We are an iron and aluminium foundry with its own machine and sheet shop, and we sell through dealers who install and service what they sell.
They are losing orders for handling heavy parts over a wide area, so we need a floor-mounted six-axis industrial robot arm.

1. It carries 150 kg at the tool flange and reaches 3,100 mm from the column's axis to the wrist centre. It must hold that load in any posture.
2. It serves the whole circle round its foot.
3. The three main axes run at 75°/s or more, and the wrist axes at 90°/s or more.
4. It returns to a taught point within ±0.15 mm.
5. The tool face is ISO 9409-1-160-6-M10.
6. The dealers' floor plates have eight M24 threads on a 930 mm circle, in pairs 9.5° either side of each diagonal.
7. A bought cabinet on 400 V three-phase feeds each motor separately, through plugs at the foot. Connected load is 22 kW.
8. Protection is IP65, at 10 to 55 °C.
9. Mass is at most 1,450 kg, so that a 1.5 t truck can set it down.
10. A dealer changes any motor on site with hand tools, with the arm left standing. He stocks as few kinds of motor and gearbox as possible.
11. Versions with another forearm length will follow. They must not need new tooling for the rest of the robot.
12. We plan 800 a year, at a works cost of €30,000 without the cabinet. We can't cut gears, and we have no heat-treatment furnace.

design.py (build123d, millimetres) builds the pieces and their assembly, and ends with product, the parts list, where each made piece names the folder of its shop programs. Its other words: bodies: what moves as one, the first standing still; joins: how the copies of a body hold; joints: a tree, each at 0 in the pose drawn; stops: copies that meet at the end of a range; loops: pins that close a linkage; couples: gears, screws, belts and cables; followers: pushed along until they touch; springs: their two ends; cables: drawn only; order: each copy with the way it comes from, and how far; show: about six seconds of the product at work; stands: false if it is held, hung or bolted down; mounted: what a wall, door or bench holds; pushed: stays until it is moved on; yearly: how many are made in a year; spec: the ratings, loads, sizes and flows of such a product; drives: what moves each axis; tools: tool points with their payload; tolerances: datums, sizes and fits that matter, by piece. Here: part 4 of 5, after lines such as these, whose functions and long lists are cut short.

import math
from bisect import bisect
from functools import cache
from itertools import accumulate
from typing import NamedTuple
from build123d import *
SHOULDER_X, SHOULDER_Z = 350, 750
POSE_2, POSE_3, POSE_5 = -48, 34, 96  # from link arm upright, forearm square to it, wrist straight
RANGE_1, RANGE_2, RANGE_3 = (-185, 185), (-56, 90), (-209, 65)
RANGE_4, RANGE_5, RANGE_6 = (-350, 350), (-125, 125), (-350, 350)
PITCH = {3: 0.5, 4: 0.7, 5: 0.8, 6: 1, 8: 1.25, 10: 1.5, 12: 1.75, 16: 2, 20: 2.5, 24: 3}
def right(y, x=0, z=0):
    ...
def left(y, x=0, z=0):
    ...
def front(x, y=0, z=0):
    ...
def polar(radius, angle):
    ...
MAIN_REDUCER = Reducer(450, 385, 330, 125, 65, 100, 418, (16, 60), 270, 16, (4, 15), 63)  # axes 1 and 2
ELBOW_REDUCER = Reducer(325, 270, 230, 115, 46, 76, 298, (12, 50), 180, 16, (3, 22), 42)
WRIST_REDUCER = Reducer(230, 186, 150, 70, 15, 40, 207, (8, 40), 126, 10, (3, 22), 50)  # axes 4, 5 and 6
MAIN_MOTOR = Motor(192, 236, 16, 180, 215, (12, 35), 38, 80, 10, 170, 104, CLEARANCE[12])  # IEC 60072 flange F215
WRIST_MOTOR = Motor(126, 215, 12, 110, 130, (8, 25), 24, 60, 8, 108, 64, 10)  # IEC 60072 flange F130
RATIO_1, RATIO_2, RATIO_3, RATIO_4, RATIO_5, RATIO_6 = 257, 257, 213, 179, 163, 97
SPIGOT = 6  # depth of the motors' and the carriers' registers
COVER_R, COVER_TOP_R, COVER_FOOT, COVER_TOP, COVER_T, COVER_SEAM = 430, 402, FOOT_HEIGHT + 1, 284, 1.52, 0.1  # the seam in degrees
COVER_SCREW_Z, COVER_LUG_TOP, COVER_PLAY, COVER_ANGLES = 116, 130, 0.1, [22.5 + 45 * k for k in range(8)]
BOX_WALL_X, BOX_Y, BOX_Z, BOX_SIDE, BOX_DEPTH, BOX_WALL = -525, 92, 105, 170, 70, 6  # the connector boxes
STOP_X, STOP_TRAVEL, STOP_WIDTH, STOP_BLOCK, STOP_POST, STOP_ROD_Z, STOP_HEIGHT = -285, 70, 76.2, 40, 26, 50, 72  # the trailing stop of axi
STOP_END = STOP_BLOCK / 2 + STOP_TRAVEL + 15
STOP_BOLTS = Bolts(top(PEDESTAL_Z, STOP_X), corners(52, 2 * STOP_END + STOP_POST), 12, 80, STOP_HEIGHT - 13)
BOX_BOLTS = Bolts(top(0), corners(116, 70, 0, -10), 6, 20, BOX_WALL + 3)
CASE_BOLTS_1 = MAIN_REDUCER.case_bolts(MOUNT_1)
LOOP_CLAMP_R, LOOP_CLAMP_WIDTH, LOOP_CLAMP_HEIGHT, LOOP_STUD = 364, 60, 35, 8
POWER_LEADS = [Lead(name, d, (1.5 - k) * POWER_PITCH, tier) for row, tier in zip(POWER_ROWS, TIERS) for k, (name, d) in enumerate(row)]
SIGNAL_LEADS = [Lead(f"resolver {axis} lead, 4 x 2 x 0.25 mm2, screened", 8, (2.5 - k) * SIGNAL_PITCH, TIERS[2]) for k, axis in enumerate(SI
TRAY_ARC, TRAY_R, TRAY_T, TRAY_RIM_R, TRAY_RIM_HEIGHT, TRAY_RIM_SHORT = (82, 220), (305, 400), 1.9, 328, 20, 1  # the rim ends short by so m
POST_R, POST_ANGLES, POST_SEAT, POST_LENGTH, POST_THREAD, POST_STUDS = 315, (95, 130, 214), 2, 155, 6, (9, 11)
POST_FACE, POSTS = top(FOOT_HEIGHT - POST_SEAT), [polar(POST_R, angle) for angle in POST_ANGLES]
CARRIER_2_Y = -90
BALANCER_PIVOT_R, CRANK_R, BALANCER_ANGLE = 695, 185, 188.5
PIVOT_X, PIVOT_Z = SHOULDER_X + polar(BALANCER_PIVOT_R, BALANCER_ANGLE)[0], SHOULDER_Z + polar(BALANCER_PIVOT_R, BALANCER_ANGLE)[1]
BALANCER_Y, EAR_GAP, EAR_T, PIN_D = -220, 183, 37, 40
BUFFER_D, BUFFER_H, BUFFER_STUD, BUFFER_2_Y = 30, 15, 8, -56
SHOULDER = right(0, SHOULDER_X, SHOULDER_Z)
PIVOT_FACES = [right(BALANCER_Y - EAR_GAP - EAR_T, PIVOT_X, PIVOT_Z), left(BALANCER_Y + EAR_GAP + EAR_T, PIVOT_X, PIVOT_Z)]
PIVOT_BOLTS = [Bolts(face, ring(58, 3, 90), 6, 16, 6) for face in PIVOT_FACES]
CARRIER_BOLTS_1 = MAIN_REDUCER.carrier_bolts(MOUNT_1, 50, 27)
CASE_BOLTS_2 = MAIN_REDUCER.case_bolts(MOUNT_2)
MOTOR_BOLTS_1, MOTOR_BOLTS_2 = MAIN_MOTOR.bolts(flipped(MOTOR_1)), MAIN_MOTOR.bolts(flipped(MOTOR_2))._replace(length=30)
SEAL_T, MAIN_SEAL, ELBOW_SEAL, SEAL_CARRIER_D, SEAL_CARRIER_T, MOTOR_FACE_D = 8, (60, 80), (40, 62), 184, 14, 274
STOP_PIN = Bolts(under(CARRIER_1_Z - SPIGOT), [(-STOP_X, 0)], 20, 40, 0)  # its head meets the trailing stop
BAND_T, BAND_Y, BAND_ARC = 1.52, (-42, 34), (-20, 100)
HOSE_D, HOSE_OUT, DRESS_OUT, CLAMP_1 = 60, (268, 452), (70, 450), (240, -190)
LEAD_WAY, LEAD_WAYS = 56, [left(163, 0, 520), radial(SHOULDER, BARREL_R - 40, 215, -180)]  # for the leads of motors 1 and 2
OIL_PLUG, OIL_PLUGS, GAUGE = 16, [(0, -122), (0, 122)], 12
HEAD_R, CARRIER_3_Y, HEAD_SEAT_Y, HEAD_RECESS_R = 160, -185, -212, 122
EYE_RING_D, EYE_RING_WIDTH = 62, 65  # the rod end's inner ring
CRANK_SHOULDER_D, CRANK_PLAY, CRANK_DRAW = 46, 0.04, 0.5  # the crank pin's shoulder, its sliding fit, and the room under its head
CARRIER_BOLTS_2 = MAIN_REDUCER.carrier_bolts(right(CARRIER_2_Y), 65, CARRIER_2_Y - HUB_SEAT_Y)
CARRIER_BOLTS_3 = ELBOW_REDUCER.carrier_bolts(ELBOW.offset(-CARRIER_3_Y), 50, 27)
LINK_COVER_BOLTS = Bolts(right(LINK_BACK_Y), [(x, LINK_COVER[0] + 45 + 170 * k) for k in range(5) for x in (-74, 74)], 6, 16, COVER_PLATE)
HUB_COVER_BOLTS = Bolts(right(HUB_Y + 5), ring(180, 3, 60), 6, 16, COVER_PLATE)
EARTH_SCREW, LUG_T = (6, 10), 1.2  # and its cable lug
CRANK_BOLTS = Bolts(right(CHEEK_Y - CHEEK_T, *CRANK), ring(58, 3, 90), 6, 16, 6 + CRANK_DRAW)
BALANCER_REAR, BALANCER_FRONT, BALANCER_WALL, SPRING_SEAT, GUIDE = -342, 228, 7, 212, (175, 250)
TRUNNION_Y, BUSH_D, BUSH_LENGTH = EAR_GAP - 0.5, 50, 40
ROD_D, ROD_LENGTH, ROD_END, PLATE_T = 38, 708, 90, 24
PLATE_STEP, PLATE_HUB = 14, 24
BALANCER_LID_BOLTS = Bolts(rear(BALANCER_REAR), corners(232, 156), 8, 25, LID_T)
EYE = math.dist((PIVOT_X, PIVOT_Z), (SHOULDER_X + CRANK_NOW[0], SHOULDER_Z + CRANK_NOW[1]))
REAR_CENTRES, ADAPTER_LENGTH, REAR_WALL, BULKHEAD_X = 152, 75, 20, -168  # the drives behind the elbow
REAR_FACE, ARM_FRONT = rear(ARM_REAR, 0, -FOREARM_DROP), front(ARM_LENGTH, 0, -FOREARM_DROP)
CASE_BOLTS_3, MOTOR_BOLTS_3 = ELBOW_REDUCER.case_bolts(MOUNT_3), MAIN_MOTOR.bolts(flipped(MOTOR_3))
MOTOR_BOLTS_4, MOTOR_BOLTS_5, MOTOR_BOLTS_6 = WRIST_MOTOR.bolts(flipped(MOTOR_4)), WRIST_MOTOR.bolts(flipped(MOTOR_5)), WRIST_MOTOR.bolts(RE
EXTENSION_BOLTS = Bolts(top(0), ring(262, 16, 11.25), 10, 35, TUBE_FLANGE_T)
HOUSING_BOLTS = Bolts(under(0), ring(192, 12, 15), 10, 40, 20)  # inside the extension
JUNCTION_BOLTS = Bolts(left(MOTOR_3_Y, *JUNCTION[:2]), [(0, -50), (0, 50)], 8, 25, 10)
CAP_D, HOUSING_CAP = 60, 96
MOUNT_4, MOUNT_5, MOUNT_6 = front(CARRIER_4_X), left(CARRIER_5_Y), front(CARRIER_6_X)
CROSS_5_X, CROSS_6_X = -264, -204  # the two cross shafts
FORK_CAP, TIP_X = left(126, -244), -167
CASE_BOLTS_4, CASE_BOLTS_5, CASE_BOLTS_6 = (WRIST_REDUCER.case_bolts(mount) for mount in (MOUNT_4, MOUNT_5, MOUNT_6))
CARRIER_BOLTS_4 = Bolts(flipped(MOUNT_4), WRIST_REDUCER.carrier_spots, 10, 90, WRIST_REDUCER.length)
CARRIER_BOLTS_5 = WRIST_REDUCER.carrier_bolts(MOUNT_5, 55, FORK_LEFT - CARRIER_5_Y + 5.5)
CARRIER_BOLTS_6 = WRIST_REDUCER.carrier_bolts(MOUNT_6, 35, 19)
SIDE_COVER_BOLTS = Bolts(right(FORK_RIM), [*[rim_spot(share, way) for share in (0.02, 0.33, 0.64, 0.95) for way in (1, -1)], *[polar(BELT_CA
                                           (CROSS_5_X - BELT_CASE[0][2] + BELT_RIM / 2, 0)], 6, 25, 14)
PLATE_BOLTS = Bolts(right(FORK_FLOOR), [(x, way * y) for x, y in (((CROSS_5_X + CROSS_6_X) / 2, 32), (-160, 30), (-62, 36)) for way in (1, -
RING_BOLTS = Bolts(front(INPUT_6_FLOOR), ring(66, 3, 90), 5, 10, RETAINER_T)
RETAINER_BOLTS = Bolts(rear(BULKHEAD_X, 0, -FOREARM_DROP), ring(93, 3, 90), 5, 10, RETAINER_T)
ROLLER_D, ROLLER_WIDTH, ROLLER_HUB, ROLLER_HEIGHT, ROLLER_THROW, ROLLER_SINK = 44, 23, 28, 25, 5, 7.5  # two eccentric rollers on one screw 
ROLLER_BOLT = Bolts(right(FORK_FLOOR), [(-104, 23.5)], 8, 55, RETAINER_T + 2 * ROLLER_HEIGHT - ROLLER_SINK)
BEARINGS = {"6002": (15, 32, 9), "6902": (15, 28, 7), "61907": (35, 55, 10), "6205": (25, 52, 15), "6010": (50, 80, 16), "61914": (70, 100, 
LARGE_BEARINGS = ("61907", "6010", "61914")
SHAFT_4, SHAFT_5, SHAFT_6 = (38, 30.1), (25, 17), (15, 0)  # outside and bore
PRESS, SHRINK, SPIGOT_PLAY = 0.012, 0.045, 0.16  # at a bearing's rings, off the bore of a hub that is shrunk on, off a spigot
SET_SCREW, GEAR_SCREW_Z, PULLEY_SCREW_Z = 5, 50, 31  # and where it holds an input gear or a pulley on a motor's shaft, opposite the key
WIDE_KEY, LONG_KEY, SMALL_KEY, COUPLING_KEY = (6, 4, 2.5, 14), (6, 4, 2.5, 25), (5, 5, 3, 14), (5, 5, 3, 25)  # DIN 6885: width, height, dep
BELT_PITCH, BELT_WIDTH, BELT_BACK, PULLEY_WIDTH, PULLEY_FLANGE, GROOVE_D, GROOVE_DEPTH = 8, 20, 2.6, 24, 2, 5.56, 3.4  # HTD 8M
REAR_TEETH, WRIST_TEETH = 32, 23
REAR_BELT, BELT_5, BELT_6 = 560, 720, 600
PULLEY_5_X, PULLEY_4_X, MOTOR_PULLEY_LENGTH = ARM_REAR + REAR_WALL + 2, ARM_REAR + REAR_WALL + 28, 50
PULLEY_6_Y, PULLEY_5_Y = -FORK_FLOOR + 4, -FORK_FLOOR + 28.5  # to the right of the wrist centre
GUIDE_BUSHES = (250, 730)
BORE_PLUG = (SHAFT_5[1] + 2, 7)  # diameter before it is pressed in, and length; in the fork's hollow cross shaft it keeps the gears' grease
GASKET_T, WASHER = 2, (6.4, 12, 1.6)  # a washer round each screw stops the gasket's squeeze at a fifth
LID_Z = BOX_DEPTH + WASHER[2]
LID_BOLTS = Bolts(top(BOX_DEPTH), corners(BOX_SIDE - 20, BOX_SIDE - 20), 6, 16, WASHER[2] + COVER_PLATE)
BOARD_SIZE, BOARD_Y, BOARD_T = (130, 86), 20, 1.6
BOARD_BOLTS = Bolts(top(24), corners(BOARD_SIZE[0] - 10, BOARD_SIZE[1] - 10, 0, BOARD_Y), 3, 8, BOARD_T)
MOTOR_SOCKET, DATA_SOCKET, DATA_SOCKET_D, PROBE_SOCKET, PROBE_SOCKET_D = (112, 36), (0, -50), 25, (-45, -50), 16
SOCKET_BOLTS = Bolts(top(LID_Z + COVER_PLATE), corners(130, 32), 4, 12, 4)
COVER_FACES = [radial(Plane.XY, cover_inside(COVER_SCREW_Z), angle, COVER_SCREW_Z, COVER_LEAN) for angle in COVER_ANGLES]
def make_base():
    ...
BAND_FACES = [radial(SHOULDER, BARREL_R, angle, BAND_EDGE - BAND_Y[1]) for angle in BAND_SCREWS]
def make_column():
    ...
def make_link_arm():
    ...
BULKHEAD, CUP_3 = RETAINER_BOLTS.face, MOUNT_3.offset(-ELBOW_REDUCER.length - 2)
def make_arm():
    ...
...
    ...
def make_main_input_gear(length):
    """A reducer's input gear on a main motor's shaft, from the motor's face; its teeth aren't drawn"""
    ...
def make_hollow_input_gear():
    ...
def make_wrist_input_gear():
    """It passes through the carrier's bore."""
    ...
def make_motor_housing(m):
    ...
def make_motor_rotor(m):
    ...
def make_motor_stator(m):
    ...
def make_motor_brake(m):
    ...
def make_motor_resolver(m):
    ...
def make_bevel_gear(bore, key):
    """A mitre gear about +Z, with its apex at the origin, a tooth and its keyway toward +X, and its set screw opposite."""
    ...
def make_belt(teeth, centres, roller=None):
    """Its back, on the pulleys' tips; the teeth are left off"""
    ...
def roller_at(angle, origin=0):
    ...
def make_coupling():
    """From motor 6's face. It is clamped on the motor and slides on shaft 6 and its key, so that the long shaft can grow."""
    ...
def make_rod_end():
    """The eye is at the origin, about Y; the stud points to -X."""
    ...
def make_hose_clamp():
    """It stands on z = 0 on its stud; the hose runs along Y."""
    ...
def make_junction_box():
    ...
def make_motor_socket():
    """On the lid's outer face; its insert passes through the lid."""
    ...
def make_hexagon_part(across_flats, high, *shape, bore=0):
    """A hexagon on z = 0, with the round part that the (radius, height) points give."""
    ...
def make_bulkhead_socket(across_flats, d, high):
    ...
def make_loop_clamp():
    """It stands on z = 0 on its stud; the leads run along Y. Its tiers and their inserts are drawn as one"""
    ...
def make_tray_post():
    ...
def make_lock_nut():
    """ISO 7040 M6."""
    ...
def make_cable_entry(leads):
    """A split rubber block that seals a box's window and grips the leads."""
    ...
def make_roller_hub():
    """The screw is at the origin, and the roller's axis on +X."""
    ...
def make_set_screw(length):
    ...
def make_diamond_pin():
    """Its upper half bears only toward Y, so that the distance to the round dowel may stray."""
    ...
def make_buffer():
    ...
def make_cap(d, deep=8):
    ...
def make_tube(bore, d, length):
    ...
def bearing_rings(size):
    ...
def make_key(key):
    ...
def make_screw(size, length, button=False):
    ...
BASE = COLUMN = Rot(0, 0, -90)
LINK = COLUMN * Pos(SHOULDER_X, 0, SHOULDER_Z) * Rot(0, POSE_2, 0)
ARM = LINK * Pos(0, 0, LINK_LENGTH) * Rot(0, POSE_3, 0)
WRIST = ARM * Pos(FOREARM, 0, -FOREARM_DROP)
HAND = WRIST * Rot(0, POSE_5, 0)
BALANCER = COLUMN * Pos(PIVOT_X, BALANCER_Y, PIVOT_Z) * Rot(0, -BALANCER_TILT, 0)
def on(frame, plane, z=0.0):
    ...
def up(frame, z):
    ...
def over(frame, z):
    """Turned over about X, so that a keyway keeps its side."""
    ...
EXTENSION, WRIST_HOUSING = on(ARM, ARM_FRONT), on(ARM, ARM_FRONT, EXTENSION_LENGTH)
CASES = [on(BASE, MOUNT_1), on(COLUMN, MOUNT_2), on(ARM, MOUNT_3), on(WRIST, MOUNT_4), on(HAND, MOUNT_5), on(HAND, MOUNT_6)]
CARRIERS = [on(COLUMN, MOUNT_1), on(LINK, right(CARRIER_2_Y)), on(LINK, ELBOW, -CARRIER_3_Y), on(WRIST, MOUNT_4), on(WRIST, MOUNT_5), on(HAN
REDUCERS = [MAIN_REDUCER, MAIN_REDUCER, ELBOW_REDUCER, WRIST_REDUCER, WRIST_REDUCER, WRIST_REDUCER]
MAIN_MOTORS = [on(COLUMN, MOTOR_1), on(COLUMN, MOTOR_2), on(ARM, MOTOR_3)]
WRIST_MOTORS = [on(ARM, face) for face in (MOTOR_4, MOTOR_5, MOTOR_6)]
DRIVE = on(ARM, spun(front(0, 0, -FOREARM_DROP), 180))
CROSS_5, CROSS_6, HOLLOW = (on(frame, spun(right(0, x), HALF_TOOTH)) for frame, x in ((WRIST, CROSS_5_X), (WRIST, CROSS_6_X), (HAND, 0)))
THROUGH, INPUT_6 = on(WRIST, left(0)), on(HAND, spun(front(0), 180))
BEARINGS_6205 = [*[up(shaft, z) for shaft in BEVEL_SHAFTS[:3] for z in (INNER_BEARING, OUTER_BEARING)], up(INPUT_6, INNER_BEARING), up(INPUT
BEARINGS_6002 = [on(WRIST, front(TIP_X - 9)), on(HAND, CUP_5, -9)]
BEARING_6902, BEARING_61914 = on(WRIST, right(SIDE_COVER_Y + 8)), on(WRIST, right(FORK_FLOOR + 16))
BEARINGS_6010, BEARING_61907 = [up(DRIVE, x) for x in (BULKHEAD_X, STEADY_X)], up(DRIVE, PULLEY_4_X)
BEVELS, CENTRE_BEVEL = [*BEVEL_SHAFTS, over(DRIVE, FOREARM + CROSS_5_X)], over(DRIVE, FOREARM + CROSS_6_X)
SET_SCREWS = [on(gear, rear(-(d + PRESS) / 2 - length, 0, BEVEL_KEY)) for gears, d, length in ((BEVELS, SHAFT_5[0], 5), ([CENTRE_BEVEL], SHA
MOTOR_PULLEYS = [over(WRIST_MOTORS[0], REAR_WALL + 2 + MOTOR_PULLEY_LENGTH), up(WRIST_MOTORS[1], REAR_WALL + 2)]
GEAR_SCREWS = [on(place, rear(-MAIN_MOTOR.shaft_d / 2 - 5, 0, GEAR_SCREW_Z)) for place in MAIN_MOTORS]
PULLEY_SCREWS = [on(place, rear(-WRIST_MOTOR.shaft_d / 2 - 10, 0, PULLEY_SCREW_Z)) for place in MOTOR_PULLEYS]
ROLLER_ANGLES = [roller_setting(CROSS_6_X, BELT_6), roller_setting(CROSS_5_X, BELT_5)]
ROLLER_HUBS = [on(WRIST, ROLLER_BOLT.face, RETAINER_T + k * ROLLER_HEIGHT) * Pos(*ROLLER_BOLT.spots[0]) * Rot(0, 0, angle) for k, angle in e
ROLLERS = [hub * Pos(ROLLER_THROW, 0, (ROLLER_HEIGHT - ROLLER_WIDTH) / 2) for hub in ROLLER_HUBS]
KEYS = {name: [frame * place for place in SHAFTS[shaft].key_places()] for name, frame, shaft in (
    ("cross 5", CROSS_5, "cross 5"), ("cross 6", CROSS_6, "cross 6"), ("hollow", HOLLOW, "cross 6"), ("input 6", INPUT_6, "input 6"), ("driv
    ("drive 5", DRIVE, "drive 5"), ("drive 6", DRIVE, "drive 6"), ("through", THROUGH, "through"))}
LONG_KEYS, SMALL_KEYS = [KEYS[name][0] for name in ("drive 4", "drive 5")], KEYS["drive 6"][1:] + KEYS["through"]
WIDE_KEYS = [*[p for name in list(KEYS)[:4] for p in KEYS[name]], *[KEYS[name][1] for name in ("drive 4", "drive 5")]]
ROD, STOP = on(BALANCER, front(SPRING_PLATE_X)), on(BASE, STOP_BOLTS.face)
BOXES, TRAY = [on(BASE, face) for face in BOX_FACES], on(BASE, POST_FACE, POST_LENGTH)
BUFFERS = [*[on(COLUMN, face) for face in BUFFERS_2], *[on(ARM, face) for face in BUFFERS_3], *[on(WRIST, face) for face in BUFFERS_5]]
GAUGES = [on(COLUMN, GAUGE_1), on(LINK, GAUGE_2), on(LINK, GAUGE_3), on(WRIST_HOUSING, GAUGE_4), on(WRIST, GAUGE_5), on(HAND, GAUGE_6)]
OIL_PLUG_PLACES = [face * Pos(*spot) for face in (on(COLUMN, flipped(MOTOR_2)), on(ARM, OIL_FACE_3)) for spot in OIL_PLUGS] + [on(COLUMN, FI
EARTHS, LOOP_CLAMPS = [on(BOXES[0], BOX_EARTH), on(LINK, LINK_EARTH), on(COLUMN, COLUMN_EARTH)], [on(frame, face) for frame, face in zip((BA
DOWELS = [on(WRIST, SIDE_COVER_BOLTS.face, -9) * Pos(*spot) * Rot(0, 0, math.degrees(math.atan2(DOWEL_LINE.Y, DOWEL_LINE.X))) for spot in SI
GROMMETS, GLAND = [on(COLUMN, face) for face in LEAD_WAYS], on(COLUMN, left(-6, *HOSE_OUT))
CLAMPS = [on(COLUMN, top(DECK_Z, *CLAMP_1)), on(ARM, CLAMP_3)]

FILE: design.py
FASTENINGS = {  # name: body, frame and pattern
    "Reducer 1 case screw": ("base", BASE, CASE_BOLTS_1), "Stop guide screw": ("base", BASE, STOP_BOLTS),
    "Motor box screw": ("base", BOXES[0], BOX_BOLTS), "Data box screw": ("base", BOXES[1], BOX_BOLTS), "Motor lid screw": ("base", BOXES[0], LID_BOLTS), "Data lid screw": ("base", BOXES[1], LID_BOLTS),
    "Board screw": ("base", BOXES[1], BOARD_BOLTS), "Socket screw": ("base", BOXES[0], SOCKET_BOLTS),
    "Stop screw": ("column", COLUMN, STOP_PIN), "Reducer 1 carrier screw": ("column", COLUMN, CARRIER_BOLTS_1), "Reducer 2 case screw": ("column", COLUMN, CASE_BOLTS_2), "Motor 1 screw": ("column", COLUMN, MOTOR_BOLTS_1),
    "Motor 2 screw": ("column", COLUMN, MOTOR_BOLTS_2), "Right pivot screw": ("column", COLUMN, PIVOT_BOLTS[0]), "Left pivot screw": ("column", COLUMN, PIVOT_BOLTS[1]),
    "Reducer 2 carrier screw": ("link arm", LINK, CARRIER_BOLTS_2), "Reducer 3 carrier screw": ("link arm", LINK, CARRIER_BOLTS_3), "Duct cover screw": ("link arm", LINK, LINK_COVER_BOLTS),
    "Hub cover screw": ("link arm", LINK, HUB_COVER_BOLTS), "Crank pin screw": ("link arm", LINK, CRANK_BOLTS), "Balancer lid screw": ("balancer", BALANCER, BALANCER_LID_BOLTS),
    "Reducer 3 case screw": ("arm", ARM, CASE_BOLTS_3), "Motor 3 screw": ("arm", ARM, MOTOR_BOLTS_3), "Motor 4 screw": ("arm", ARM, MOTOR_BOLTS_4), "Motor 5 screw": ("arm", ARM, MOTOR_BOLTS_5),
    "Motor 6 screw": ("arm", ARM, MOTOR_BOLTS_6), "Junction box screw": ("arm", ARM, JUNCTION_BOLTS), "Extension screw": ("arm", EXTENSION, EXTENSION_BOLTS),
    "Wrist housing screw": ("arm", WRIST_HOUSING, HOUSING_BOLTS), "Reducer 4 case screw": ("arm", WRIST, CASE_BOLTS_4),
    "Reducer 4 carrier screw": ("wrist", WRIST, CARRIER_BOLTS_4), "Reducer 5 carrier screw": ("wrist", WRIST, CARRIER_BOLTS_5), "Side cover screw": ("wrist", WRIST, SIDE_COVER_BOLTS),
    "Retainer screw, thread lock": ("arm", ARM, RETAINER_BOLTS), "Tension roller screw, thread lock": ("wrist", WRIST, ROLLER_BOLT),
    "Bearing plate screw, thread lock": ("wrist", WRIST, PLATE_BOLTS), "Reducer 5 case screw": ("swing", HAND, CASE_BOLTS_5), "Reducer 6 case screw": ("swing", HAND, CASE_BOLTS_6),
    "Bearing ring screw, thread lock": ("swing", HAND, RING_BOLTS), "Reducer 6 carrier screw": ("flange", HAND, CARRIER_BOLTS_6)}
BUTTON_HEADED = ("Retainer screw, thread lock", "Duct cover screw", "Hub cover screw", "Bearing plate screw, thread lock", "Bearing ring screw, thread lock")


def screws(name):
    _, frame, bolts = FASTENINGS[name]
    return [frame * place * make_screw(bolts.size, bolts.length, name in BUTTON_HEADED) for place in bolts.places]


def each(places, piece):
    return [place * piece for place in places]


def main_bearings(axis, piece):
    return [up(CASES[axis - 1], low) * piece for low, _ in reducer_rooms(REDUCERS[axis - 1])[2]]


if __name__ == "__main__":
    case, carrier, discs, race, seal, o_ring = ({r: make(r) for r in set(REDUCERS)} for make in (
        make_reducer_case, make_reducer_carrier, make_reducer_discs, make_reducer_bearing, make_reducer_seal, make_reducer_o_ring))
    rings = {size: bearing_rings(size) for size in BEARINGS}
    input_gear, bevel = make_wrist_input_gear(), make_bevel_gear(SHAFT_5[0], WIDE_KEY)
    assembly = Compound(children=[
        BASE * make_base(),  # Base-1
        *each([BASE, BASE * Rot(0, 0, 180)], make_base_cover()),  # Base cover
        *each([on(BASE, face, COVER_T + COVER_PLAY) for face in COVER_FACES], make_screw(6, 10, True)),  # Base cover screw, thread lock
        *each(LOOP_CLAMPS, make_loop_clamp()),  # Cable clamp
        *each([on(BASE, POST_FACE) * Pos(*spot) for spot in POSTS], make_tray_post()),  # Tray post
        TRAY * make_loop_tray(),  # Loop tray-1
        up(TRAY, TRAY_T) * make_tray_rim(),  # Tray rim-1
        *each([TRAY * Pos(*spot, TRAY_T) for spot in POSTS], make_lock_nut()),  # Tray lock nut
        STOP * make_stop_guide(),  # Stop guide-1
        STOP * make_trailing_stop(),  # Trailing stop-1
        on(STOP, left(-GUIDE_LENGTH / 2, 0, STOP_ROD_Z)) * make_tube(0, STOP_ROD_D + PRESS, GUIDE_LENGTH),  # Stop rod-1
        *each([on(STOP, left(y, 0, STOP_ROD_Z)) for y in (-STOP_END, STOP_END - BUFFER_H)], make_tube(STOP_ROD_D - 0.5, RING_BUFFER_D, BUFFER_H)),  # Ring buffer
        *each(BOXES, make_connector_box()),  # Connector box
        *each([up(box, (BOX_DEPTH + LID_Z - GASKET_T) / 2) for box in BOXES], make_lid_gasket()),  # Lid gasket
        *each([up(box, BOX_DEPTH) * Pos(*spot) for box in BOXES for spot in LID_BOLTS.spots], make_tube(*WASHER)),  # Gasket washer
        BOXES[0] * make_cable_entry(POWER_LEADS),  # Motor cable grommet-1
        BOXES[1] * make_cable_entry(SIGNAL_LEADS),  # Data cable grommet-1
        *each(EARTHS, make_tube(*WASHER[:2], LUG_T)),  # Earth terminal
        *each([up(place, LUG_T) for place in EARTHS], make_screw(*EARTH_SCREW, True)),  # Earth screw
        up(BOXES[0], LID_Z) * make_motor_box_lid(),  # Motor box lid-1
        up(BOXES[1], LID_Z) * make_data_box_lid(),  # Data box lid-1
        on(BOXES[0], SOCKET_BOLTS.face) * make_motor_socket(),  # Motor connector-1
        *each([over(BOXES[0], LID_Z) * Pos(*spot) for spot in SOCKET_BOLTS.spots], make_hexagon_part(7, 3.2, bore=4)),  # Socket nut
        on(BOXES[1], SOCKET_BOLTS.face) * Pos(*DATA_SOCKET) * make_bulkhead_socket(30, DATA_SOCKET_D, 24),  # Data connector-1
        over(BOXES[1] * Pos(*DATA_SOCKET), LID_Z) * make_hexagon_part(30, 4, bore=DATA_SOCKET_D),  # Data connector nut-1
        on(BOXES[1], SOCKET_BOLTS.face) * Pos(*PROBE_SOCKET) * make_bulkhead_socket(20, PROBE_SOCKET_D, 14),  # Probe socket-1
        over(BOXES[1] * Pos(*PROBE_SOCKET), LID_Z) * make_hexagon_part(20, 4, bore=PROBE_SOCKET_D),  # Probe socket nut-1
        on(BOXES[1], BOARD_BOLTS.face) * Pos(0, BOARD_Y) * make_resolver_board(),  # Resolver board-1
        COLUMN * make_column(),  # Rotating column-1
        *each([up(motor, SPIGOT) for motor in MAIN_MOTORS[:2]], make_seal_carrier()),  # Seal carrier
        on(COLUMN, SHOULDER) * make_band(),  # Shoulder band-1
        *each([on(COLUMN, face, BAND_T) for face in BAND_FACES], make_screw(6, 12, True)),  # Band screw, thread lock
        *each([on(COLUMN, face) for face in PIVOT_FACES], make_pivot_pin()),  # Pivot pin
        BALANCER * make_balancer_housing(),  # Balancer housing-1
        on(BALANCER, BALANCER_LID_BOLTS.face) * make_balancer_lid(),  # Balancer lid-1
        *each([on(BALANCER, face, -BUSH_LENGTH) for face in TRUNNIONS], make_tube(PIN_D + 0.06, BUSH_D, BUSH_LENGTH)),  # Pivot bush
        on(BALANCER, front(GUIDE[0])) * make_tube(ROD_D + 0.08, 44, GUIDE[1] - GUIDE[0]),  # Rod bush-1
        ROD * make_balancer_rod(),  # Balancer rod-1
        ROD * make_spring_plate(),  # Spring plate-1
        over(ROD, -PLATE_T) * make_screw(20, 55),  # Spring plate screw-1
        ROD * make_outer_spring(),  # Outer spring-1
        ROD * make_inner_spring(),  # Inner spring-1
        up(ROD, PLATE_STEP) * make_core_spring(),  # Core spring-1
        BALANCER * Pos(EYE, 0, 0) * make_rod_end(),  # Rod end-1
        on(BALANCER, left(-EYE_RING_WIDTH / 2, EYE)) * make_tube(PIN_D, EYE_RING_D, EYE_RING_WIDTH),  # Rod end inner ring-1
        LINK * make_link_arm(),  # Link arm-1
        on(LINK, CRANK_BOLTS.face, CRANK_DRAW) * make_crank_pin(),  # Crank pin-1
        on(LINK, LINK_COVER_BOLTS.face) * make_duct_cover(),  # Duct cover-1
        on(LINK, HUB_COVER_BOLTS.face) * make_hub_cover(),  # Hub cover-1
        ARM * make_arm(),  # Arm-1
        on(ARM, BULKHEAD) * make_pulley_retainer(),  # Pulley retainer-1
        EXTENSION * make_extension(),  # Arm extension-1
        BEARINGS_6010[1] * make_bearing_hub(),  # Bearing hub-1
        on(ARM, REAR_FACE) * make_motor_adapter(),  # Motor adapter-1
        on(ARM, JUNCTION_BOLTS.face) * make_junction_box(),  # Junction box-1
        WRIST_HOUSING * make_wrist_housing(),  # Wrist housing-1
        WRIST * make_fork(),  # Wrist fork-1
        on(WRIST, SIDE_COVER_BOLTS.face) * make_side_cover(),  # Side cover-1
        DOWELS[0] * make_tube(0, 6, 16),  # Cover dowel-1
        DOWELS[1] * make_diamond_pin(),  # Diamond pin-1
        on(WRIST, CARRIER_5_FACE) * make_axis_5_cap(),  # Axis 5 cap-1
        on(WRIST, PLATE_BOLTS.face) * make_bearing_plate(),  # Bearing plate-1
        HAND * make_swing_housing(),  # Swing housing-1
        HOLLOW * make_bearing_sleeve(),  # Bearing sleeve-1
        on(HAND, RING_BOLTS.face) * make_bearing_ring(),  # Bearing ring-1
        on(HAND, MOUNT_6) * make_tool_flange(),  # Tool flange-1
        DRIVE * make_drive_shaft_4(),  # Drive shaft 4-1
        DRIVE * make_drive_shaft_5(),  # Drive shaft 5-1
        DRIVE * make_drive_shaft_6(),  # Drive shaft 6-1
        *each([up(DRIVE, x) for x in GUIDE_BUSHES], make_tube(SHAFT_5[0], 30, 20)),  # Outer guide bush
        *each([up(DRIVE, x) for x in GUIDE_BUSHES], make_tube(SHAFT_6[0], SHAFT_5[1] - 0.1, 20)),  # Inner guide bush
        CROSS_5 * make_cross_shaft_5(),  # Cross shaft 5-1
        *each([CROSS_6, HOLLOW], make_cross_shaft_6()),  # Cross shaft 6
        over(CROSS_6, PULLEY_6_Y + PULLEY_WIDTH) * make_tube(0, *BORE_PLUG),  # Bore plug-1
        INPUT_6 * make_input_shaft_6(),  # Input shaft 6-1
        THROUGH * make_through_shaft(),  # Through shaft-1
        *each(BEVELS, bevel),  # Bevel gear
        CENTRE_BEVEL * make_bevel_gear(SHAFT_6[0], SMALL_KEY),  # Centre bevel gear-1
        *each(SET_SCREWS[:5] + GEAR_SCREWS, make_set_screw(5)),  # Set screw, thread lock
        *each([SET_SCREWS[5], up(STOP, STOP_ROD_Z + (STOP_ROD_D + PRESS) / 2 + 10) * Pos(0, ROD_LOCK.origin.Y), *PULLEY_SCREWS], make_set_screw(10)),  # Long set screw, thread lock
        *each(ROLLER_HUBS, make_roller_hub()),  # Tension roller hub
        *each(ROLLERS, make_tube(ROLLER_HUB + 0.1, ROLLER_D, ROLLER_WIDTH)),  # Tension roller
        *each(MOTOR_PULLEYS, make_motor_pulley()),  # Motor pulley
        up(DRIVE, PULLEY_4_X) * make_shaft_4_pulley(),  # Shaft 4 pulley-1
        over(DRIVE, PULLEY_5_X + PULLEY_WIDTH) * make_shaft_5_pulley(),  # Shaft 5 pulley-1
        *each([over(CROSS_5, PULLEY_5_Y + PULLEY_WIDTH), over(CROSS_6, PULLEY_6_Y + PULLEY_WIDTH), up(HOLLOW, PULLEY_6_Y)], make_wrist_pulley()),  # Wrist pulley
        over(THROUGH, -PULLEY_5_Y) * make_axis_5_pulley(),  # Axis 5 pulley-1
        *each([up(DRIVE, x + PULLEY_FLANGE) * Rot(0, 0, angle) for x, angle in ((PULLEY_4_X, -90), (PULLEY_5_X, 90))], make_belt(REAR_TEETH, REAR_CENTRES)),  # Motor belt
        on(WRIST, right(0, CROSS_5_X), PULLEY_5_Y + PULLEY_FLANGE) * make_belt(WRIST_TEETH, -CROSS_5_X, tuple(roller_at(ROLLER_ANGLES[1], CROSS_5_X))[:2]),  # Axis 5 belt-1
        on(WRIST, right(0, CROSS_6_X), PULLEY_6_Y + PULLEY_FLANGE) * make_belt(WRIST_TEETH, -CROSS_6_X, tuple(roller_at(ROLLER_ANGLES[0], CROSS_6_X))[:2]),  # Axis 6 belt-1
        WRIST_MOTORS[2] * Rot(0, 0, 180) * make_coupling(),  # Shaft coupling-1
        *each(WIDE_KEYS, make_key(WIDE_KEY)),  # Key
        *each(LONG_KEYS, make_key(LONG_KEY)),  # Long key
        *each(SMALL_KEYS, make_key(SMALL_KEY)),  # Small key
        KEYS["drive 6"][0] * make_key(COUPLING_KEY),  # Coupling key-1
        *each(BEARINGS_6205, rings["6205"][0]),  # Bearing 6205 inner ring
        *each(BEARINGS_6205, rings["6205"][1]),  # Bearing 6205 outer ring
        *each(BEARINGS_6002, rings["6002"][0]),  # Bearing 6002 inner ring
        *each(BEARINGS_6002, rings["6002"][1]),  # Bearing 6002 outer ring
        BEARING_6902 * rings["6902"][0],  # Bearing 6902 inner ring-1
        BEARING_6902 * rings["6902"][1],  # Bearing 6902 outer ring-1
        BEARING_61907 * rings["61907"][0],  # Bearing 61907 inner ring-1
        BEARING_61907 * rings["61907"][1],  # Bearing 61907 outer ring-1
        *each(BEARINGS_6010, rings["6010"][0]),  # Bearing 6010 inner ring
        *each(BEARINGS_6010, rings["6010"][1]),  # Bearing 6010 outer ring
        BEARING_61914 * rings["61914"][0],  # Bearing 61914 inner ring-1
        BEARING_61914 * rings["61914"][1],  # Bearing 61914 outer ring-1
        *each(CASES[:2], case[MAIN_REDUCER]),  # Main reducer case
        *each(CASES[:2], seal[MAIN_REDUCER]),  # Main reducer output seal
        *each(CASES[:2], o_ring[MAIN_REDUCER]),  # Main reducer O-ring
        *each(CARRIERS[:2], carrier[MAIN_REDUCER]),  # Main reducer carrier
        *each(CARRIERS[:2], discs[MAIN_REDUCER]),  # Main reducer discs
        *main_bearings(1, race[MAIN_REDUCER]),  # Main reducer main bearing
        *main_bearings(2, race[MAIN_REDUCER]),  # Main reducer main bearing
        *each(MAIN_MOTORS[:2], make_main_input_gear(131)),  # Main reducer input gear
        CASES[2] * case[ELBOW_REDUCER],  # Elbow reducer case-1
        CASES[2] * seal[ELBOW_REDUCER],  # Elbow reducer output seal-1
        CASES[2] * o_ring[ELBOW_REDUCER],  # Elbow reducer O-ring-1
        CARRIERS[2] * carrier[ELBOW_REDUCER],  # Elbow reducer carrier-1
        CARRIERS[2] * discs[ELBOW_REDUCER],  # Elbow reducer discs-1
        *main_bearings(3, race[ELBOW_REDUCER]),  # Elbow reducer main bearing
        MAIN_MOTORS[2] * make_main_input_gear(300),  # Elbow reducer input gear-1
        CASES[3] * case[WRIST_REDUCER],  # Reducer 4 case-1
        CASES[3] * seal[WRIST_REDUCER],  # Reducer 4 output seal-1
        CASES[3] * o_ring[WRIST_REDUCER],  # Reducer 4 O-ring-1
        CARRIERS[3] * make_reducer_carrier(WRIST_REDUCER, through=True),  # Reducer 4 carrier-1
        CARRIERS[3] * discs[WRIST_REDUCER],  # Reducer 4 discs-1
        *main_bearings(4, race[WRIST_REDUCER]),  # Reducer 4 main bearing
        CARRIERS[3] * Rot(0, 0, 180) * make_hollow_input_gear(),  # Reducer 4 input gear-1
        CASES[4] * case[WRIST_REDUCER],  # Reducer 5 case-1
        CASES[4] * seal[WRIST_REDUCER],  # Reducer 5 output seal-1
        CASES[4] * o_ring[WRIST_REDUCER],  # Reducer 5 O-ring-1
        CARRIERS[4] * carrier[WRIST_REDUCER],  # Reducer 5 carrier-1
        CARRIERS[4] * discs[WRIST_REDUCER],  # Reducer 5 discs-1
        *main_bearings(5, race[WRIST_REDUCER]),  # Reducer 5 main bearing
        CARRIERS[4] * input_gear,  # Reducer 5 input gear-1
        CASES[5] * case[WRIST_REDUCER],  # Reducer 6 case-1
        CASES[5] * seal[WRIST_REDUCER],  # Reducer 6 output seal-1
        CASES[5] * o_ring[WRIST_REDUCER],  # Reducer 6 O-ring-1
        CARRIERS[5] * carrier[WRIST_REDUCER],  # Reducer 6 carrier-1
        CARRIERS[5] * discs[WRIST_REDUCER],  # Reducer 6 discs-1
        *main_bearings(6, race[WRIST_REDUCER]),  # Reducer 6 main bearing
        CARRIERS[5] * Rot(0, 0, 180) * input_gear,  # Reducer 6 input gear-1
        *each([up(motor, SPIGOT) for motor in MAIN_MOTORS[:2]], make_tube(*MAIN_SEAL, SEAL_T)),  # Main shaft seal
        on(ARM, CUP_3, -SEAL_T) * make_tube(*ELBOW_SEAL, SEAL_T),  # Elbow shaft seal-1
        *each(MAIN_MOTORS, make_motor_housing(MAIN_MOTOR)),  # Main motor housing
        *each(MAIN_MOTORS, make_motor_stator(MAIN_MOTOR)),  # Main motor stator
        *each(MAIN_MOTORS, make_motor_brake(MAIN_MOTOR)),  # Main motor brake
        *each(MAIN_MOTORS, make_motor_resolver(MAIN_MOTOR)),  # Main motor resolver
        *each(MAIN_MOTORS, make_motor_rotor(MAIN_MOTOR)),  # Main motor rotor
        *each(WRIST_MOTORS, make_motor_housing(WRIST_MOTOR)),  # Wrist motor housing
        *each(WRIST_MOTORS, make_motor_stator(WRIST_MOTOR)),  # Wrist motor stator
        *each(WRIST_MOTORS, make_motor_brake(WRIST_MOTOR)),  # Wrist motor brake
        *each(WRIST_MOTORS, make_motor_resolver(WRIST_MOTOR)),  # Wrist motor resolver
        *each([*WRIST_MOTORS[:2], WRIST_MOTORS[2] * Rot(0, 0, 180)], make_motor_rotor(WRIST_MOTOR)),  # Wrist motor rotor
        *each(BUFFERS, make_buffer()),  # Buffer
        *each(GAUGES, make_hexagon_part(17, 6, (GAUGE / 2, -9), (GAUGE / 2, 6), (7, 6), (7, 17), (6, 18))),  # Mastering gauge
        *each(OIL_PLUG_PLACES, make_hexagon_part(21, 7, (OIL_PLUG / 2, -12), (OIL_PLUG / 2, 1))),  # Oil plug
        *each([on(WRIST_HOUSING, HOUSING_CAP_FACE), on(WRIST, FORK_CAP)], make_cap(CAP_D)),  # Inspection cap
        *each([on(WRIST, front(TIP_X + 2)), on(HAND, MOUNT_6, 8)], make_tube(0, BEARINGS["6002"][1], 7)),  # End cap
        *each(CLAMPS, make_hose_clamp()),  # Hose clamp
        *each(GROMMETS, make_tube(LEAD_WAY - 12, LEAD_WAY + 1.5, 28)),  # Grommet
        GLAND * make_tube(HOSE_D, HOSE_D + 16, 32),  # Hose grommet-1
        *screws("Reducer 1 case screw"),  # Reducer 1 case screw
        *screws("Stop guide screw"),  # Stop guide screw
        *screws("Motor box screw"),  # Motor box screw
        *screws("Data box screw"),  # Data box screw
        *screws("Motor lid screw"),  # Motor lid screw
        *screws("Data lid screw"),  # Data lid screw
        *screws("Board screw"),  # Board screw
        *screws("Socket screw"),  # Socket screw
        *screws("Stop screw"),  # Stop screw
        *screws("Reducer 1 carrier screw"),  # Reducer 1 carrier screw
        *screws("Reducer 2 case screw"),  # Reducer 2 case screw
        *screws("Motor 1 screw"),  # Motor 1 screw
        *screws("Motor 2 screw"),  # Motor 2 screw
        *screws("Right pivot screw"),  # Right pivot screw
        *screws("Left pivot screw"),  # Left pivot screw
        *screws("Reducer 2 carrier screw"),  # Reducer 2 carrier screw
        *screws("Reducer 3 carrier screw"),  # Reducer 3 carrier screw
        *screws("Duct cover screw"),  # Duct cover screw
        *screws("Hub cover screw"),  # Hub cover screw
        *screws("Crank pin screw"),  # Crank pin screw
        *screws("Balancer lid screw"),  # Balancer lid screw
        *screws("Reducer 3 case screw"),  # Reducer 3 case screw
        *screws("Motor 3 screw"),  # Motor 3 screw
        *screws("Motor 4 screw"),  # Motor 4 screw
        *screws("Motor 5 screw"),  # Motor 5 screw
        *screws("Motor 6 screw"),  # Motor 6 screw
        *screws("Junction box screw"),  # Junction box screw
        *screws("Extension screw"),  # Extension screw
        *screws("Wrist housing screw"),  # Wrist housing screw

        *screws("Reducer 4 case screw"),  # Reducer 4 case screw
        *screws("Reducer 4 carrier screw"),  # Reducer 4 carrier screw
        *screws("Reducer 5 carrier screw"),  # Reducer 5 carrier screw
        *screws("Side cover screw"),  # Side cover screw
        *screws("Retainer screw, thread lock"),  # Retainer screw, thread lock
        *screws("Tension roller screw, thread lock"),  # Tension roller screw, thread lock
        *screws("Bearing plate screw, thread lock"),  # Bearing plate screw, thread lock
        *screws("Reducer 5 case screw"),  # Reducer 5 case screw
        *screws("Reducer 6 case screw"),  # Reducer 6 case screw
        *screws("Bearing ring screw, thread lock"),  # Bearing ring screw, thread lock
        *screws("Reducer 6 carrier screw"),  # Reducer 6 carrier screw
    ])


# ================================================================ the product
def at(frame, *point):
    return list((frame * Pos(*point)).position)


def way(frame, *vector):
    return list((frame * Pos(*(vector or (0, 0, 1)))).position - frame.position)


def copies(name, *numbers):
    return [f"{name}-{k}" for k in numbers or range(1, len(FASTENINGS[name][2].spots) + 1)]


def bearing(size, k=1):
    return [f"Bearing {size} inner ring-{k}", f"Bearing {size} outer ring-{k}"]


REDUCER_NAMES = ["Main reducer", "Main reducer", "Elbow reducer", "Reducer 4", "Reducer 5", "Reducer 6"]


def reducer(axis):
    """Its copies: those on the case, those on the carrier, and the input gear."""
    name, k = REDUCER_NAMES[axis - 1], 2 if axis == 2 else 1
    return ([f"{name} case-{k}", f"{name} output seal-{k}", f"{name} O-ring-{k}", *copies(f"{name} main bearing", 2 * k - 1, 2 * k)],
            [f"{name} carrier-{k}", f"{name} discs-{k}"], [f"{name} input gear-{k}"])


def motor(axis):
    """Its copies: those that stand, and the rotor."""
    name, k = "Main motor" if axis < 4 else "Wrist motor", (axis - 1) % 3 + 1
    return [f"{name} {part}-{k}" for part in ("housing", "stator", "brake", "resolver")], [f"{name} rotor-{k}"]


def thread(d, start, end, male=True, pitch=None):
    return {"male": male, "d": d, "pitch": pitch or PITCH[d], "from": list(start), "to": list(end)}


def made(material, finish, *names):
    return {name: {"folder": name.lower().replace(" ", "_"), "material": material, "finish": finish} for name in names}


def bought(name, finish, material="steel", **more):
    return {"bought": name, "finish": finish, "material": material, **more}


ORANGE, BLACK, STEEL, RUBBER = "#e8601c paint", "#1d1e20 paint", "steel", "black rubber"
# The A356 castings of arm and wrist are to be solution-treated and aged to T6 before they are machined.
pieces = {
    **made("ductile iron", ORANGE, "Base", "Rotating column", "Link arm"), **made("ductile iron", BLACK, "Balancer housing"),
    **made("aluminium A356", ORANGE, "Arm", "Arm extension", "Wrist housing", "Wrist fork", "Side cover", "Swing housing"), **made("aluminium A356", BLACK, "Connector box"),
    **made("steel DC01", "#26282c paint", "Base cover"), **made("steel DC01", BLACK, "Shoulder band", "Loop tray", "Tray rim"), **made("structural steel S355", BLACK, "Balancer lid"), **made("rubber EPDM", RUBBER, "Lid gasket"),
    **made("aluminium 5052-H32", "#3a3c40 paint", "Duct cover"), **made("aluminium 5052-H32", ORANGE, "Hub cover"), **made("aluminium 5052-H32", BLACK, "Motor box lid", "Data box lid"),
    **made("mild steel S235", "zinc steel", "Bearing plate", "Bearing ring", "Pulley retainer"), **made("steel C45", "blackened steel", "Stop guide", "Trailing stop", "Spring plate", "Bearing sleeve", "Bearing hub"),
    **made("alloy steel 42CrMo4", "blackened steel", "Pivot pin", "Crank pin", "Tool flange"),
    **made("alloy steel 42CrMo4", STEEL, "Cross shaft 5", "Cross shaft 6", "Input shaft 6", "Through shaft", "Drive shaft 4", "Drive shaft 5", "Drive shaft 6"),
    **made("alloy steel 42CrMo4", "chrome", "Balancer rod"), **made("spring steel", "blackened steel", "Outer spring", "Inner spring", "Core spring"),
    **made("aluminium 7075-T6", "aluminium", "Motor pulley", "Shaft 4 pulley", "Shaft 5 pulley", "Wrist pulley", "Axis 5 pulley"),
    **made("aluminium 6061-T6", "aluminium", "Axis 5 cap", "Motor adapter", "Seal carrier"), **made("FR4", "green", "Resolver board"),
    **{name: {"bought": f"{'ISO7380' if name in BUTTON_HEADED else 'ISO4762'} M{bolts.size}x{bolts.length}", "finish": ORANGE if "case" in name and name[8] > "2" or name in ("Side cover screw", "Extension screw") else "blackened steel"}
       for name, (_, _, bolts) in FASTENINGS.items()},
    "Band screw, thread lock": {"bought": "ISO7380 M6x12", "finish": "blackened steel"}, "Spring plate screw": {"bought": "ISO4762 M20x55"}, "Socket nut": {"bought": "ISO4032 M4"}, "Cover dowel": {"bought": "ISO2338 6x16"},
    "Diamond pin": bought("diamond locating pin 6 x 16", STEEL), "Grommet": bought("cable grommet 56 x 44", RUBBER, "rubber"), "Hose grommet": bought("grommet for corrugated hose NW60", RUBBER, "rubber"),
    "Base cover screw, thread lock": {"bought": "ISO7380 M6x10", "finish": "blackened steel"}, "Earth screw": {"bought": "ISO7380 M6x10"}, "Gasket washer": {"bought": "ISO7089 M6"},
    "Set screw, thread lock": {"bought": "ISO4026 M5x5"}, "Long set screw, thread lock": {"bought": "ISO4026 M5x10"}, "Earth terminal": bought("ring terminal M6 for the earth wire", "copper", "copper"),
    "Cable clamp": bought("stacking cable clamp 60 x 35, three tiers with elastomer inserts for leads of 7 to 11, with M8 stud", "black plastic", "PA6", threads=[thread(LOOP_STUD, (0, 0, 0), (0, 0, -10))]),
    **{f"{name} cable grommet": bought(f"split cable entry grommet 80 x 40 for {len(leads)} leads", RUBBER, "rubber EPDM") for name, leads in (("Motor", POWER_LEADS), ("Data", SIGNAL_LEADS))},
    "Tray post": bought("hexagon spacer 10 x 155 with an M6 stud at each end", "zinc steel",
                        threads=[thread(POST_THREAD, (0, 0, 0), (0, 0, -POST_STUDS[0])), thread(POST_THREAD, (0, 0, POST_LENGTH), (0, 0, POST_LENGTH + POST_STUDS[1]))]),
    "Tray lock nut": {"bought": "ISO7040 M6"},
    **{name: bought("eccentric belt tension roller 44 x 23 with sealed ball bearings", STEEL) for name in ("Tension roller", "Tension roller hub")},
    "Stop rod": bought("ground rod 25 m6 x 262, 42CrMo4 quenched and tempered", STEEL), "Ring buffer": bought("polyurethane ring buffer 25 x 44 x 15", RUBBER, "rubber"),
    "Buffer": bought("polyurethane stop buffer 30 x 15 with M8 stud", RUBBER, "rubber", threads=[thread(BUFFER_STUD, (0, 0, 0), (0, 0, -10))]),
    "Mastering gauge": bought("mastering gauge cartridge M12 with cap", STEEL, threads=[thread(GAUGE, (0, 0, 0), (0, 0, -9))]),
    "Oil plug": bought("magnetic oil plug M16 with coated sealing thread", STEEL, threads=[thread(OIL_PLUG, (0, 0, 0), (0, 0, -12))]),
    "Inspection cap": bought("push-in cap 60", "black plastic", "rubber"), "End cap": bought("sealing end cap 32 x 7 NBR", RUBBER, "rubber"), "Bore plug": bought("sealing plug 19 x 7 NBR, for a 17 mm hole", RUBBER, "rubber"),
    "Hose clamp": bought("hose clamp NW60 with M12 stud", "black plastic", "PA6", threads=[thread(12, (0, 0, 0), (0, 0, -11))]),
    "Junction box": bought("junction box 110 x 270 x 70 IP65 with terminals", BLACK, "aluminium", grams=2400),
    "Motor connector": bought("heavy-duty power inlet size 24B, the supply of 6 motors 600 V 35 A, brakes 24 V and earth", "grey paint", "aluminium", grams=420),
    "Data connector": bought("M23 bulkhead connector 12 pin, 24 V supply inlet and RS-422", STEEL, "brass", grams=70, threads=[thread(DATA_SOCKET_D, (0, 0, 0), (0, 0, -14), pitch=1.5)]),
    "Probe socket": bought("M12 bulkhead socket 4 pin for the mastering probe", STEEL, "brass", grams=25, threads=[thread(PROBE_SOCKET_D, (0, 0, 0), (0, 0, -14), pitch=1.5)]),
    "Probe socket nut": bought("lock nut M16x1.5", STEEL, "brass", threads=[thread(PROBE_SOCKET_D, (0, 0, 0), (0, 0, 4), False, 1.5)]),
    "Data connector nut": bought("lock nut M25x1.5", STEEL, "brass", threads=[thread(DATA_SOCKET_D, (0, 0, 0), (0, 0, 4), False, 1.5)]),
    "Pivot bush": bought("sintered bronze bush 40 x 50 x 40", "bronze", "bronze"), "Rod bush": bought("sintered bronze bush 38 x 44 x 75", "bronze", "bronze"),
    "Rod end": bought("rod end 40 with roller bearing and M20 stud", STEEL, threads=[thread(20, (-ROD_END, 0, 0), (-ROD_END - 30, 0, 0))]), "Rod end inner ring": bought("rod end 40 with roller bearing and M20 stud", STEEL),
    "Outer guide bush": bought("filled PTFE plain bush 25 x 30 x 20", "black plastic", "PTFE"), "Inner guide bush": bought("filled PTFE plain bush 15 x 17 x 20", "black plastic", "PTFE"),
    **{name: bought(f"mitre gear module 2, 22 teeth, bore {d}, case-hardened and lapped", STEEL, threads=[thread(SET_SCREW, (-d / 2, 0, BEVEL_KEY), (-18, 0, BEVEL_KEY), False)])
       for name, d in (("Bevel gear", SHAFT_5[0]), ("Centre bevel gear", SHAFT_6[0]))},
    **{name: bought(f"toothed belt HTD {length}-8M-20, 8 mm pitch", RUBBER, "rubber") for name, length in (("Motor belt", REAR_BELT), ("Axis 5 belt", BELT_5), ("Axis 6 belt", BELT_6))},
    "Shaft coupling": bought("backlash-free keyed coupling 24 / 15, 60 N m, with a clamping hub on the 24 mm side", "aluminium", "aluminium"), "Coupling key": bought("parallel key DIN 6885 5x5x25", STEEL),
    "Key": bought("parallel key DIN 6885 6x4x14", STEEL), "Long key": bought("parallel key DIN 6885 6x4x25", STEEL), "Small key": bought("parallel key DIN 6885 5x5x14", STEEL),
    **{f"Bearing {size} {part} ring": {"bought": f"BEARING {size}"} if size not in LARGE_BEARINGS else bought(f"ball bearing {size}-2RS C3, {bore} x {d} x {width}", STEEL)
       for size, (bore, d, width) in BEARINGS.items() for part in ("inner", "outer")},
    "Main shaft seal": bought("radial shaft seal 60 x 80 x 8 FKM", RUBBER, "rubber FKM"), "Elbow shaft seal": bought("radial shaft seal 40 x 62 x 8 FKM", RUBBER, "rubber FKM")}
for name, r, ratio, torque, kg in (("Main reducer", MAIN_REDUCER, RATIO_1, 7000, 96), ("Elbow reducer", ELBOW_REDUCER, RATIO_3, 4900, 50), ("Reducer 4", WRIST_REDUCER, RATIO_4, 1400, 14),
                                   ("Reducer 5", WRIST_REDUCER, RATIO_5, 1400, 14), ("Reducer 6", WRIST_REDUCER, RATIO_6, 1400, 14)):
    unit = f"cycloidal reducer {r.flange_d} mm, {ratio}:1, {torque} N m, with angular contact main bearings" + ", sealed and filled with grease" * (r == WRIST_REDUCER)
    for part, share, finish in (("case", 0.3, ORANGE if r != MAIN_REDUCER else STEEL), ("carrier", 0.46, STEEL), ("discs", 0.16, STEEL), ("input gear", 0.02, STEEL)):
        pieces[f"{name} {part}"] = bought(unit, finish, grams=round(1000 * kg * share))
    pieces[f"{name} main bearing"] = bought(unit, STEEL)
    pieces[f"{name} output seal"], pieces[f"{name} O-ring"] = bought(unit, RUBBER, "rubber FKM"), bought(unit, RUBBER, "rubber NBR")
    if name != "Reducer 4":
        pieces[f"{name} carrier"]["threads"] = [thread(r.carrier_screw, (*spot, 0), (*spot, -1.75 * r.carrier_screw), False) for spot in r.carrier_spots]
    if r != WRIST_REDUCER:
        pieces[f"{name} input gear"]["threads"] = [thread(SET_SCREW, (-MAIN_MOTOR.shaft_d / 2, 0, GEAR_SCREW_Z), (2 - MAIN_SEAL[0] / 2, 0, GEAR_SCREW_Z), False)]
# A motor's torque is the one that it gives for good at low speed; at full speed it gives its rated power for good, and the peak for a move.
for name, unit, kg in (("Main motor", "AC servo motor 5 kW, 27 N m, 3750 rpm, 600 V, with holding brake 24 V 45 N m, resolver and PTC thermal protector", 25),
                       ("Wrist motor", "AC servo motor 2.6 kW, 10 N m, 3000 rpm, 600 V, with holding brake 24 V 13 N m, resolver and PTC thermal protector", 12)):
    for part, share, finish in (("housing", 0.24, BLACK), ("stator", 0.38, "copper"), ("rotor", 0.25, STEEL), ("brake", 0.12, STEEL), ("resolver", 0.01, "copper")):
        pieces[f"{name} {part}"] = bought(unit, finish, grams=round(1000 * kg * share))

bodies = {
    "base": reducer(1)[0],
    "trailing stop": ["Trailing stop-1"],
    "column": ["Rotating column-1", "Shoulder band-1", *copies("Band screw, thread lock", 1, 2, 3), *copies("Pivot pin", 1, 2), *copies("Buffer", 1, 2), *copies("Oil plug", 1, 2, 5, 7), *copies("Main shaft seal", 1, 2), *copies("Seal carrier", 1, 2),
               "Mastering gauge-1", "Hose clamp-1", "Cable clamp-2", "Earth terminal-3", "Earth screw-3", *copies("Grommet", 1, 2), "Hose grommet-1", *reducer(1)[1], *reducer(2)[0], *motor(1)[0], *motor(2)[0]],
    "balancer": ["Balancer housing-1", "Balancer lid-1", "Rod bush-1", *copies("Pivot bush", 1, 2), "Outer spring-1", "Inner spring-1", "Core spring-1"],
    "balancer rod": ["Balancer rod-1", "Spring plate-1", "Spring plate screw-1", "Rod end-1"],
    "link arm": ["Link arm-1", "Crank pin-1", "Rod end inner ring-1", "Duct cover-1", "Hub cover-1", "Earth terminal-2", "Earth screw-2", *copies("Mastering gauge", 2, 3), *reducer(2)[1], *reducer(3)[1]],
    "arm": ["Arm-1", "Arm extension-1", "Wrist housing-1", "Motor adapter-1", "Junction box-1", "Hose clamp-2", "Elbow shaft seal-1", "Inspection cap-1", "Mastering gauge-4", *copies("Buffer", 3, 4), *copies("Oil plug", 3, 4),
            *copies("Motor belt", 1, 2), "Pulley retainer-1", *copies("Bearing 6010 outer ring", 1, 2), *reducer(3)[0], *reducer(4)[0], *[copy for axis in (3, 4, 5, 6) for copy in motor(axis)[0]]],
    "wrist": ["Wrist fork-1", "Side cover-1", "Cover dowel-1", "Diamond pin-1", "Axis 5 cap-1", "Bearing plate-1", "Axis 5 belt-1", "Axis 6 belt-1", "Inspection cap-2", "End cap-1", "Mastering gauge-5", *copies("Tension roller hub", 1, 2),
              *copies("Buffer", 5, 6), *copies("Bearing 6205 outer ring", 1, 2, 3, 4, 9), bearing("6002")[1], bearing("6902")[1], bearing("61914")[1], *reducer(4)[1], *reducer(5)[1]],
    "swing": ["Swing housing-1", "Bearing sleeve-1", "Bearing ring-1", "Mastering gauge-6", *copies("Bearing 6205 outer ring", 5, 6, 7, 8), bearing("6002", 2)[1], bearing("61914")[0], *reducer(5)[0], *reducer(6)[0]],
    "roller 6": ["Tension roller-1"], "roller 5": ["Tension roller-2"],
    "flange": ["Tool flange-1", "End cap-2", *reducer(6)[1]],
    **{f"rotor {axis}": motor(axis)[1] + reducer(axis)[2] + copies("Set screw, thread lock", axis + 5) for axis in (1, 2, 3)},
    "rotor 4": [*motor(4)[1], "Motor pulley-1", "Long set screw, thread lock-3"], "rotor 5": [*motor(5)[1], "Motor pulley-2", "Long set screw, thread lock-4"],
    "shaft 4": ["Drive shaft 4-1", "Shaft 4 pulley-1", "Bearing hub-1", "Long key-1", "Key-8", *copies("Bearing 6010 inner ring", 1, 2), bearing("61907")[1], *reducer(4)[2]],
    "shaft 5": ["Drive shaft 5-1", "Shaft 5 pulley-1", "Bevel gear-5", "Long key-2", "Key-9", *copies("Outer guide bush", 1, 2), bearing("61907")[0], bearing("6205", 9)[0]],
    "shaft 6": ["Drive shaft 6-1", "Shaft coupling-1", "Centre bevel gear-1", "Coupling key-1", "Small key-1", *copies("Inner guide bush", 1, 2), bearing("6002")[0], *motor(6)[1]],
    "cross shaft 5": ["Cross shaft 5-1", "Bevel gear-1", "Wrist pulley-1", *copies("Key", 1, 2), *copies("Bearing 6205 inner ring", 1, 2)],
    "cross shaft 6": ["Cross shaft 6-1", "Bevel gear-2", "Wrist pulley-2", "Bore plug-1", *copies("Key", 3, 4), *copies("Bearing 6205 inner ring", 3, 4)],
    "pivot shaft 6": ["Cross shaft 6-2", "Bevel gear-3", "Wrist pulley-3", *copies("Key", 5, 6), *copies("Bearing 6205 inner ring", 5, 6)],
    "input 6": ["Input shaft 6-1", "Bevel gear-4", "Key-7", *copies("Bearing 6205 inner ring", 7, 8), *reducer(6)[2]],
    "input 5": ["Through shaft-1", "Axis 5 pulley-1", "Small key-2", bearing("6002", 2)[0], bearing("6902")[0], *reducer(5)[2]]}
for name, (body, _, _) in FASTENINGS.items():
    bodies[body] = bodies[body] + copies(name)
SET_SCREW_COPIES = [*copies("Set screw, thread lock", 1, 2, 3, 4, 5), "Long set screw, thread lock-1"]
for body, screw in zip(("cross shaft 5", "cross shaft 6", "pivot shaft 6", "input 6", "shaft 5", "shaft 6"), SET_SCREW_COPIES):
    bodies[body] = bodies[body] + [screw]

# What is pressed or shrunk into or onto each piece, or slid onto a motor's shaft and clamped there. The mitre gears run in grease, and every metal joint round oil or grease is set on flange sealant.
PRESSED = {
    "Connector box-1": ["Motor cable grommet-1"], "Connector box-2": ["Data cable grommet-1"], "Tool flange-1": ["End cap-2"], "Arm extension-1": [bearing("6010", 2)[1]], "Bearing hub-1": [bearing("6010", 2)[0]],
    "Stop guide-1": ["Stop rod-1"], "Stop rod-1": copies("Ring buffer", 1, 2), "Rotating column-1": [*copies("Seal carrier", 1, 2), *copies("Grommet", 1, 2), "Hose grommet-1"], **{f"Seal carrier-{k}": [f"Main shaft seal-{k}"] for k in (1, 2)},
    "Balancer housing-1": ["Rod bush-1", *copies("Pivot bush", 1, 2)],
    "Arm-1": ["Elbow shaft seal-1", bearing("6010")[1]], "Wrist housing-1": ["Inspection cap-1"],
    "Wrist fork-1": ["Inspection cap-2", "End cap-1", "Cover dowel-1", "Diamond pin-1", *copies("Bearing 6205 outer ring", 1, 2, 3, 4, 9), bearing("6002")[1], bearing("61914")[1]],
    "Side cover-1": [bearing("6902")[1]], "Swing housing-1": ["Bearing sleeve-1", *copies("Bearing 6205 outer ring", 7, 8), bearing("6002", 2)[1]],
    "Bearing sleeve-1": [*copies("Bearing 6205 outer ring", 5, 6), bearing("61914")[0]],
    **{motor(axis)[1][0]: reducer(axis)[2] for axis in (1, 2, 3)}, motor(4)[1][0]: ["Motor pulley-1"], motor(5)[1][0]: ["Motor pulley-2"], motor(6)[1][0]: ["Shaft coupling-1"],
    "Shaft 4 pulley-1": [bearing("6010")[0], bearing("61907")[1]], "Shaft 5 pulley-1": [bearing("61907")[0]], "Drive shaft 4-1": ["Bearing hub-1", *reducer(4)[2]],
    "Drive shaft 5-1": ["Bevel gear-5", *copies("Outer guide bush", 1, 2), bearing("6205", 9)[0]],
    **{bodies[body][0]: [copy for copy in bodies[body][1:] if not any(word in copy.lower() for word in ("key", "rotor", "screw", "coupling"))]
       for body in ("shaft 6", "cross shaft 5", "cross shaft 6", "pivot shaft 6", "input 6", "input 5")}}


def hinge(name, parent, moves, frame, **more):
    return {"name": name, "type": "hinge", "on": parent, "moves": moves, "at": at(frame, 0, 0, 0), "axis": way(frame), **more}


def from_pose(limits, pose=0):
    return [limit - pose for limit in limits]


LEFT = left(0)
LONGEST = math.dist((PIVOT_X - SHOULDER_X, PIVOT_Z - SHOULDER_Z), polar(CRANK_R, BALANCER_ANGLE - RANGE_2[1]))
joints = [
    hinge("A1", "base", "column", CARRIERS[0], range=from_pose(RANGE_1)), hinge("A2", "column", "link arm", on(LINK, left(CARRIER_2_Y)), range=from_pose(RANGE_2, POSE_2)),
    hinge("A3", "link arm", "arm", on(ARM, left(CARRIER_3_Y)), range=from_pose(RANGE_3, POSE_3)), hinge("A4", "arm", "wrist", CARRIERS[3], range=from_pose(RANGE_4)),
    hinge("A5", "wrist", "swing", THROUGH, range=from_pose(RANGE_5, POSE_5)), hinge("A6", "swing", "flange", CARRIERS[5], range=from_pose(RANGE_6)),
    *[hinge(f"rotor {axis}", parent, f"rotor {axis}", frame) for axis, parent, frame in zip((1, 2, 3, 4, 5), ("column", "column", "arm", "arm", "arm"), MAIN_MOTORS + WRIST_MOTORS)],
    *[hinge(name, parent, name, frame) for name, parent, frame in (
        ("shaft 4", "arm", DRIVE), ("shaft 5", "wrist", DRIVE), ("shaft 6", "wrist", DRIVE), ("cross shaft 5", "wrist", CROSS_5), ("cross shaft 6", "wrist", CROSS_6),
        ("input 5", "swing", on(WRIST, right(0))), ("pivot shaft 6", "swing", HOLLOW), ("input 6", "swing", INPUT_6), ("roller 6", "wrist", ROLLERS[0]), ("roller 5", "wrist", ROLLERS[1]))],
    hinge("balancer", "column", "balancer", on(BALANCER, LEFT)),
    {"name": "balancer rod", "type": "slide", "on": "balancer", "moves": "balancer rod", "at": at(BALANCER, GUIDE[0], 0, 0), "axis": way(ROD), "range": [BALANCER_PIVOT_R - CRANK_R - EYE - 1, LONGEST - EYE + 1]},
    # the stop screw pushes it along from 173 degrees on, so that axis 1 turns past a half turn either way
    {"name": "trailing stop", "type": "slide", "on": "base", "moves": "trailing stop", "at": at(STOP, 0, 0, STOP_ROD_Z), "axis": way(STOP, 0, 1, 0), "range": [-STOP_TRAVEL, STOP_TRAVEL]}]

couples = [
    *[{"follows": follower, "drive": f"A{axis}", "ratio": ratio, "between": [reducer(axis)[2][0], reducer(axis)[1][0]], "unit": True} for axis, follower, ratio in (
        (1, "rotor 1", RATIO_1), (2, "rotor 2", RATIO_2), (3, "rotor 3", RATIO_3), (4, "shaft 4", RATIO_4), (5, "input 5", RATIO_5), (6, "input 6", RATIO_6))],
    *[{"follows": follower, "drive": drive, "between": between, "belt": belt} for follower, drive, between, belt in (
        ("rotor 4", "shaft 4", ["Motor pulley-1", "Shaft 4 pulley-1"], "Motor belt-1"), ("rotor 5", "shaft 5", ["Motor pulley-2", "Shaft 5 pulley-1"], "Motor belt-2"),
        ("cross shaft 5", "input 5", ["Wrist pulley-1", "Axis 5 pulley-1"], "Axis 5 belt-1"), ("cross shaft 6", "pivot shaft 6", ["Wrist pulley-2", "Wrist pulley-3"], "Axis 6 belt-1"))],
    *[{"follows": f"roller {axis}", "drive": f"cross shaft {axis}", "between": [f"Tension roller-{k}", f"Wrist pulley-{3 - k}"], "belt": f"Axis {axis} belt-1", "crossed": True} for k, axis in ((1, 6), (2, 5))],
    *[{"follows": follower, "drive": drive, "ratio": ratio, "between": between} for follower, drive, ratio, between in (
        ("shaft 5", "cross shaft 5", 1, ["Bevel gear-5", "Bevel gear-1"]), ("shaft 6", "cross shaft 6", 1, ["Centre bevel gear-1", "Bevel gear-2"]), ("pivot shaft 6", "input 6", -1, ["Bevel gear-3", "Bevel gear-4"]))]]
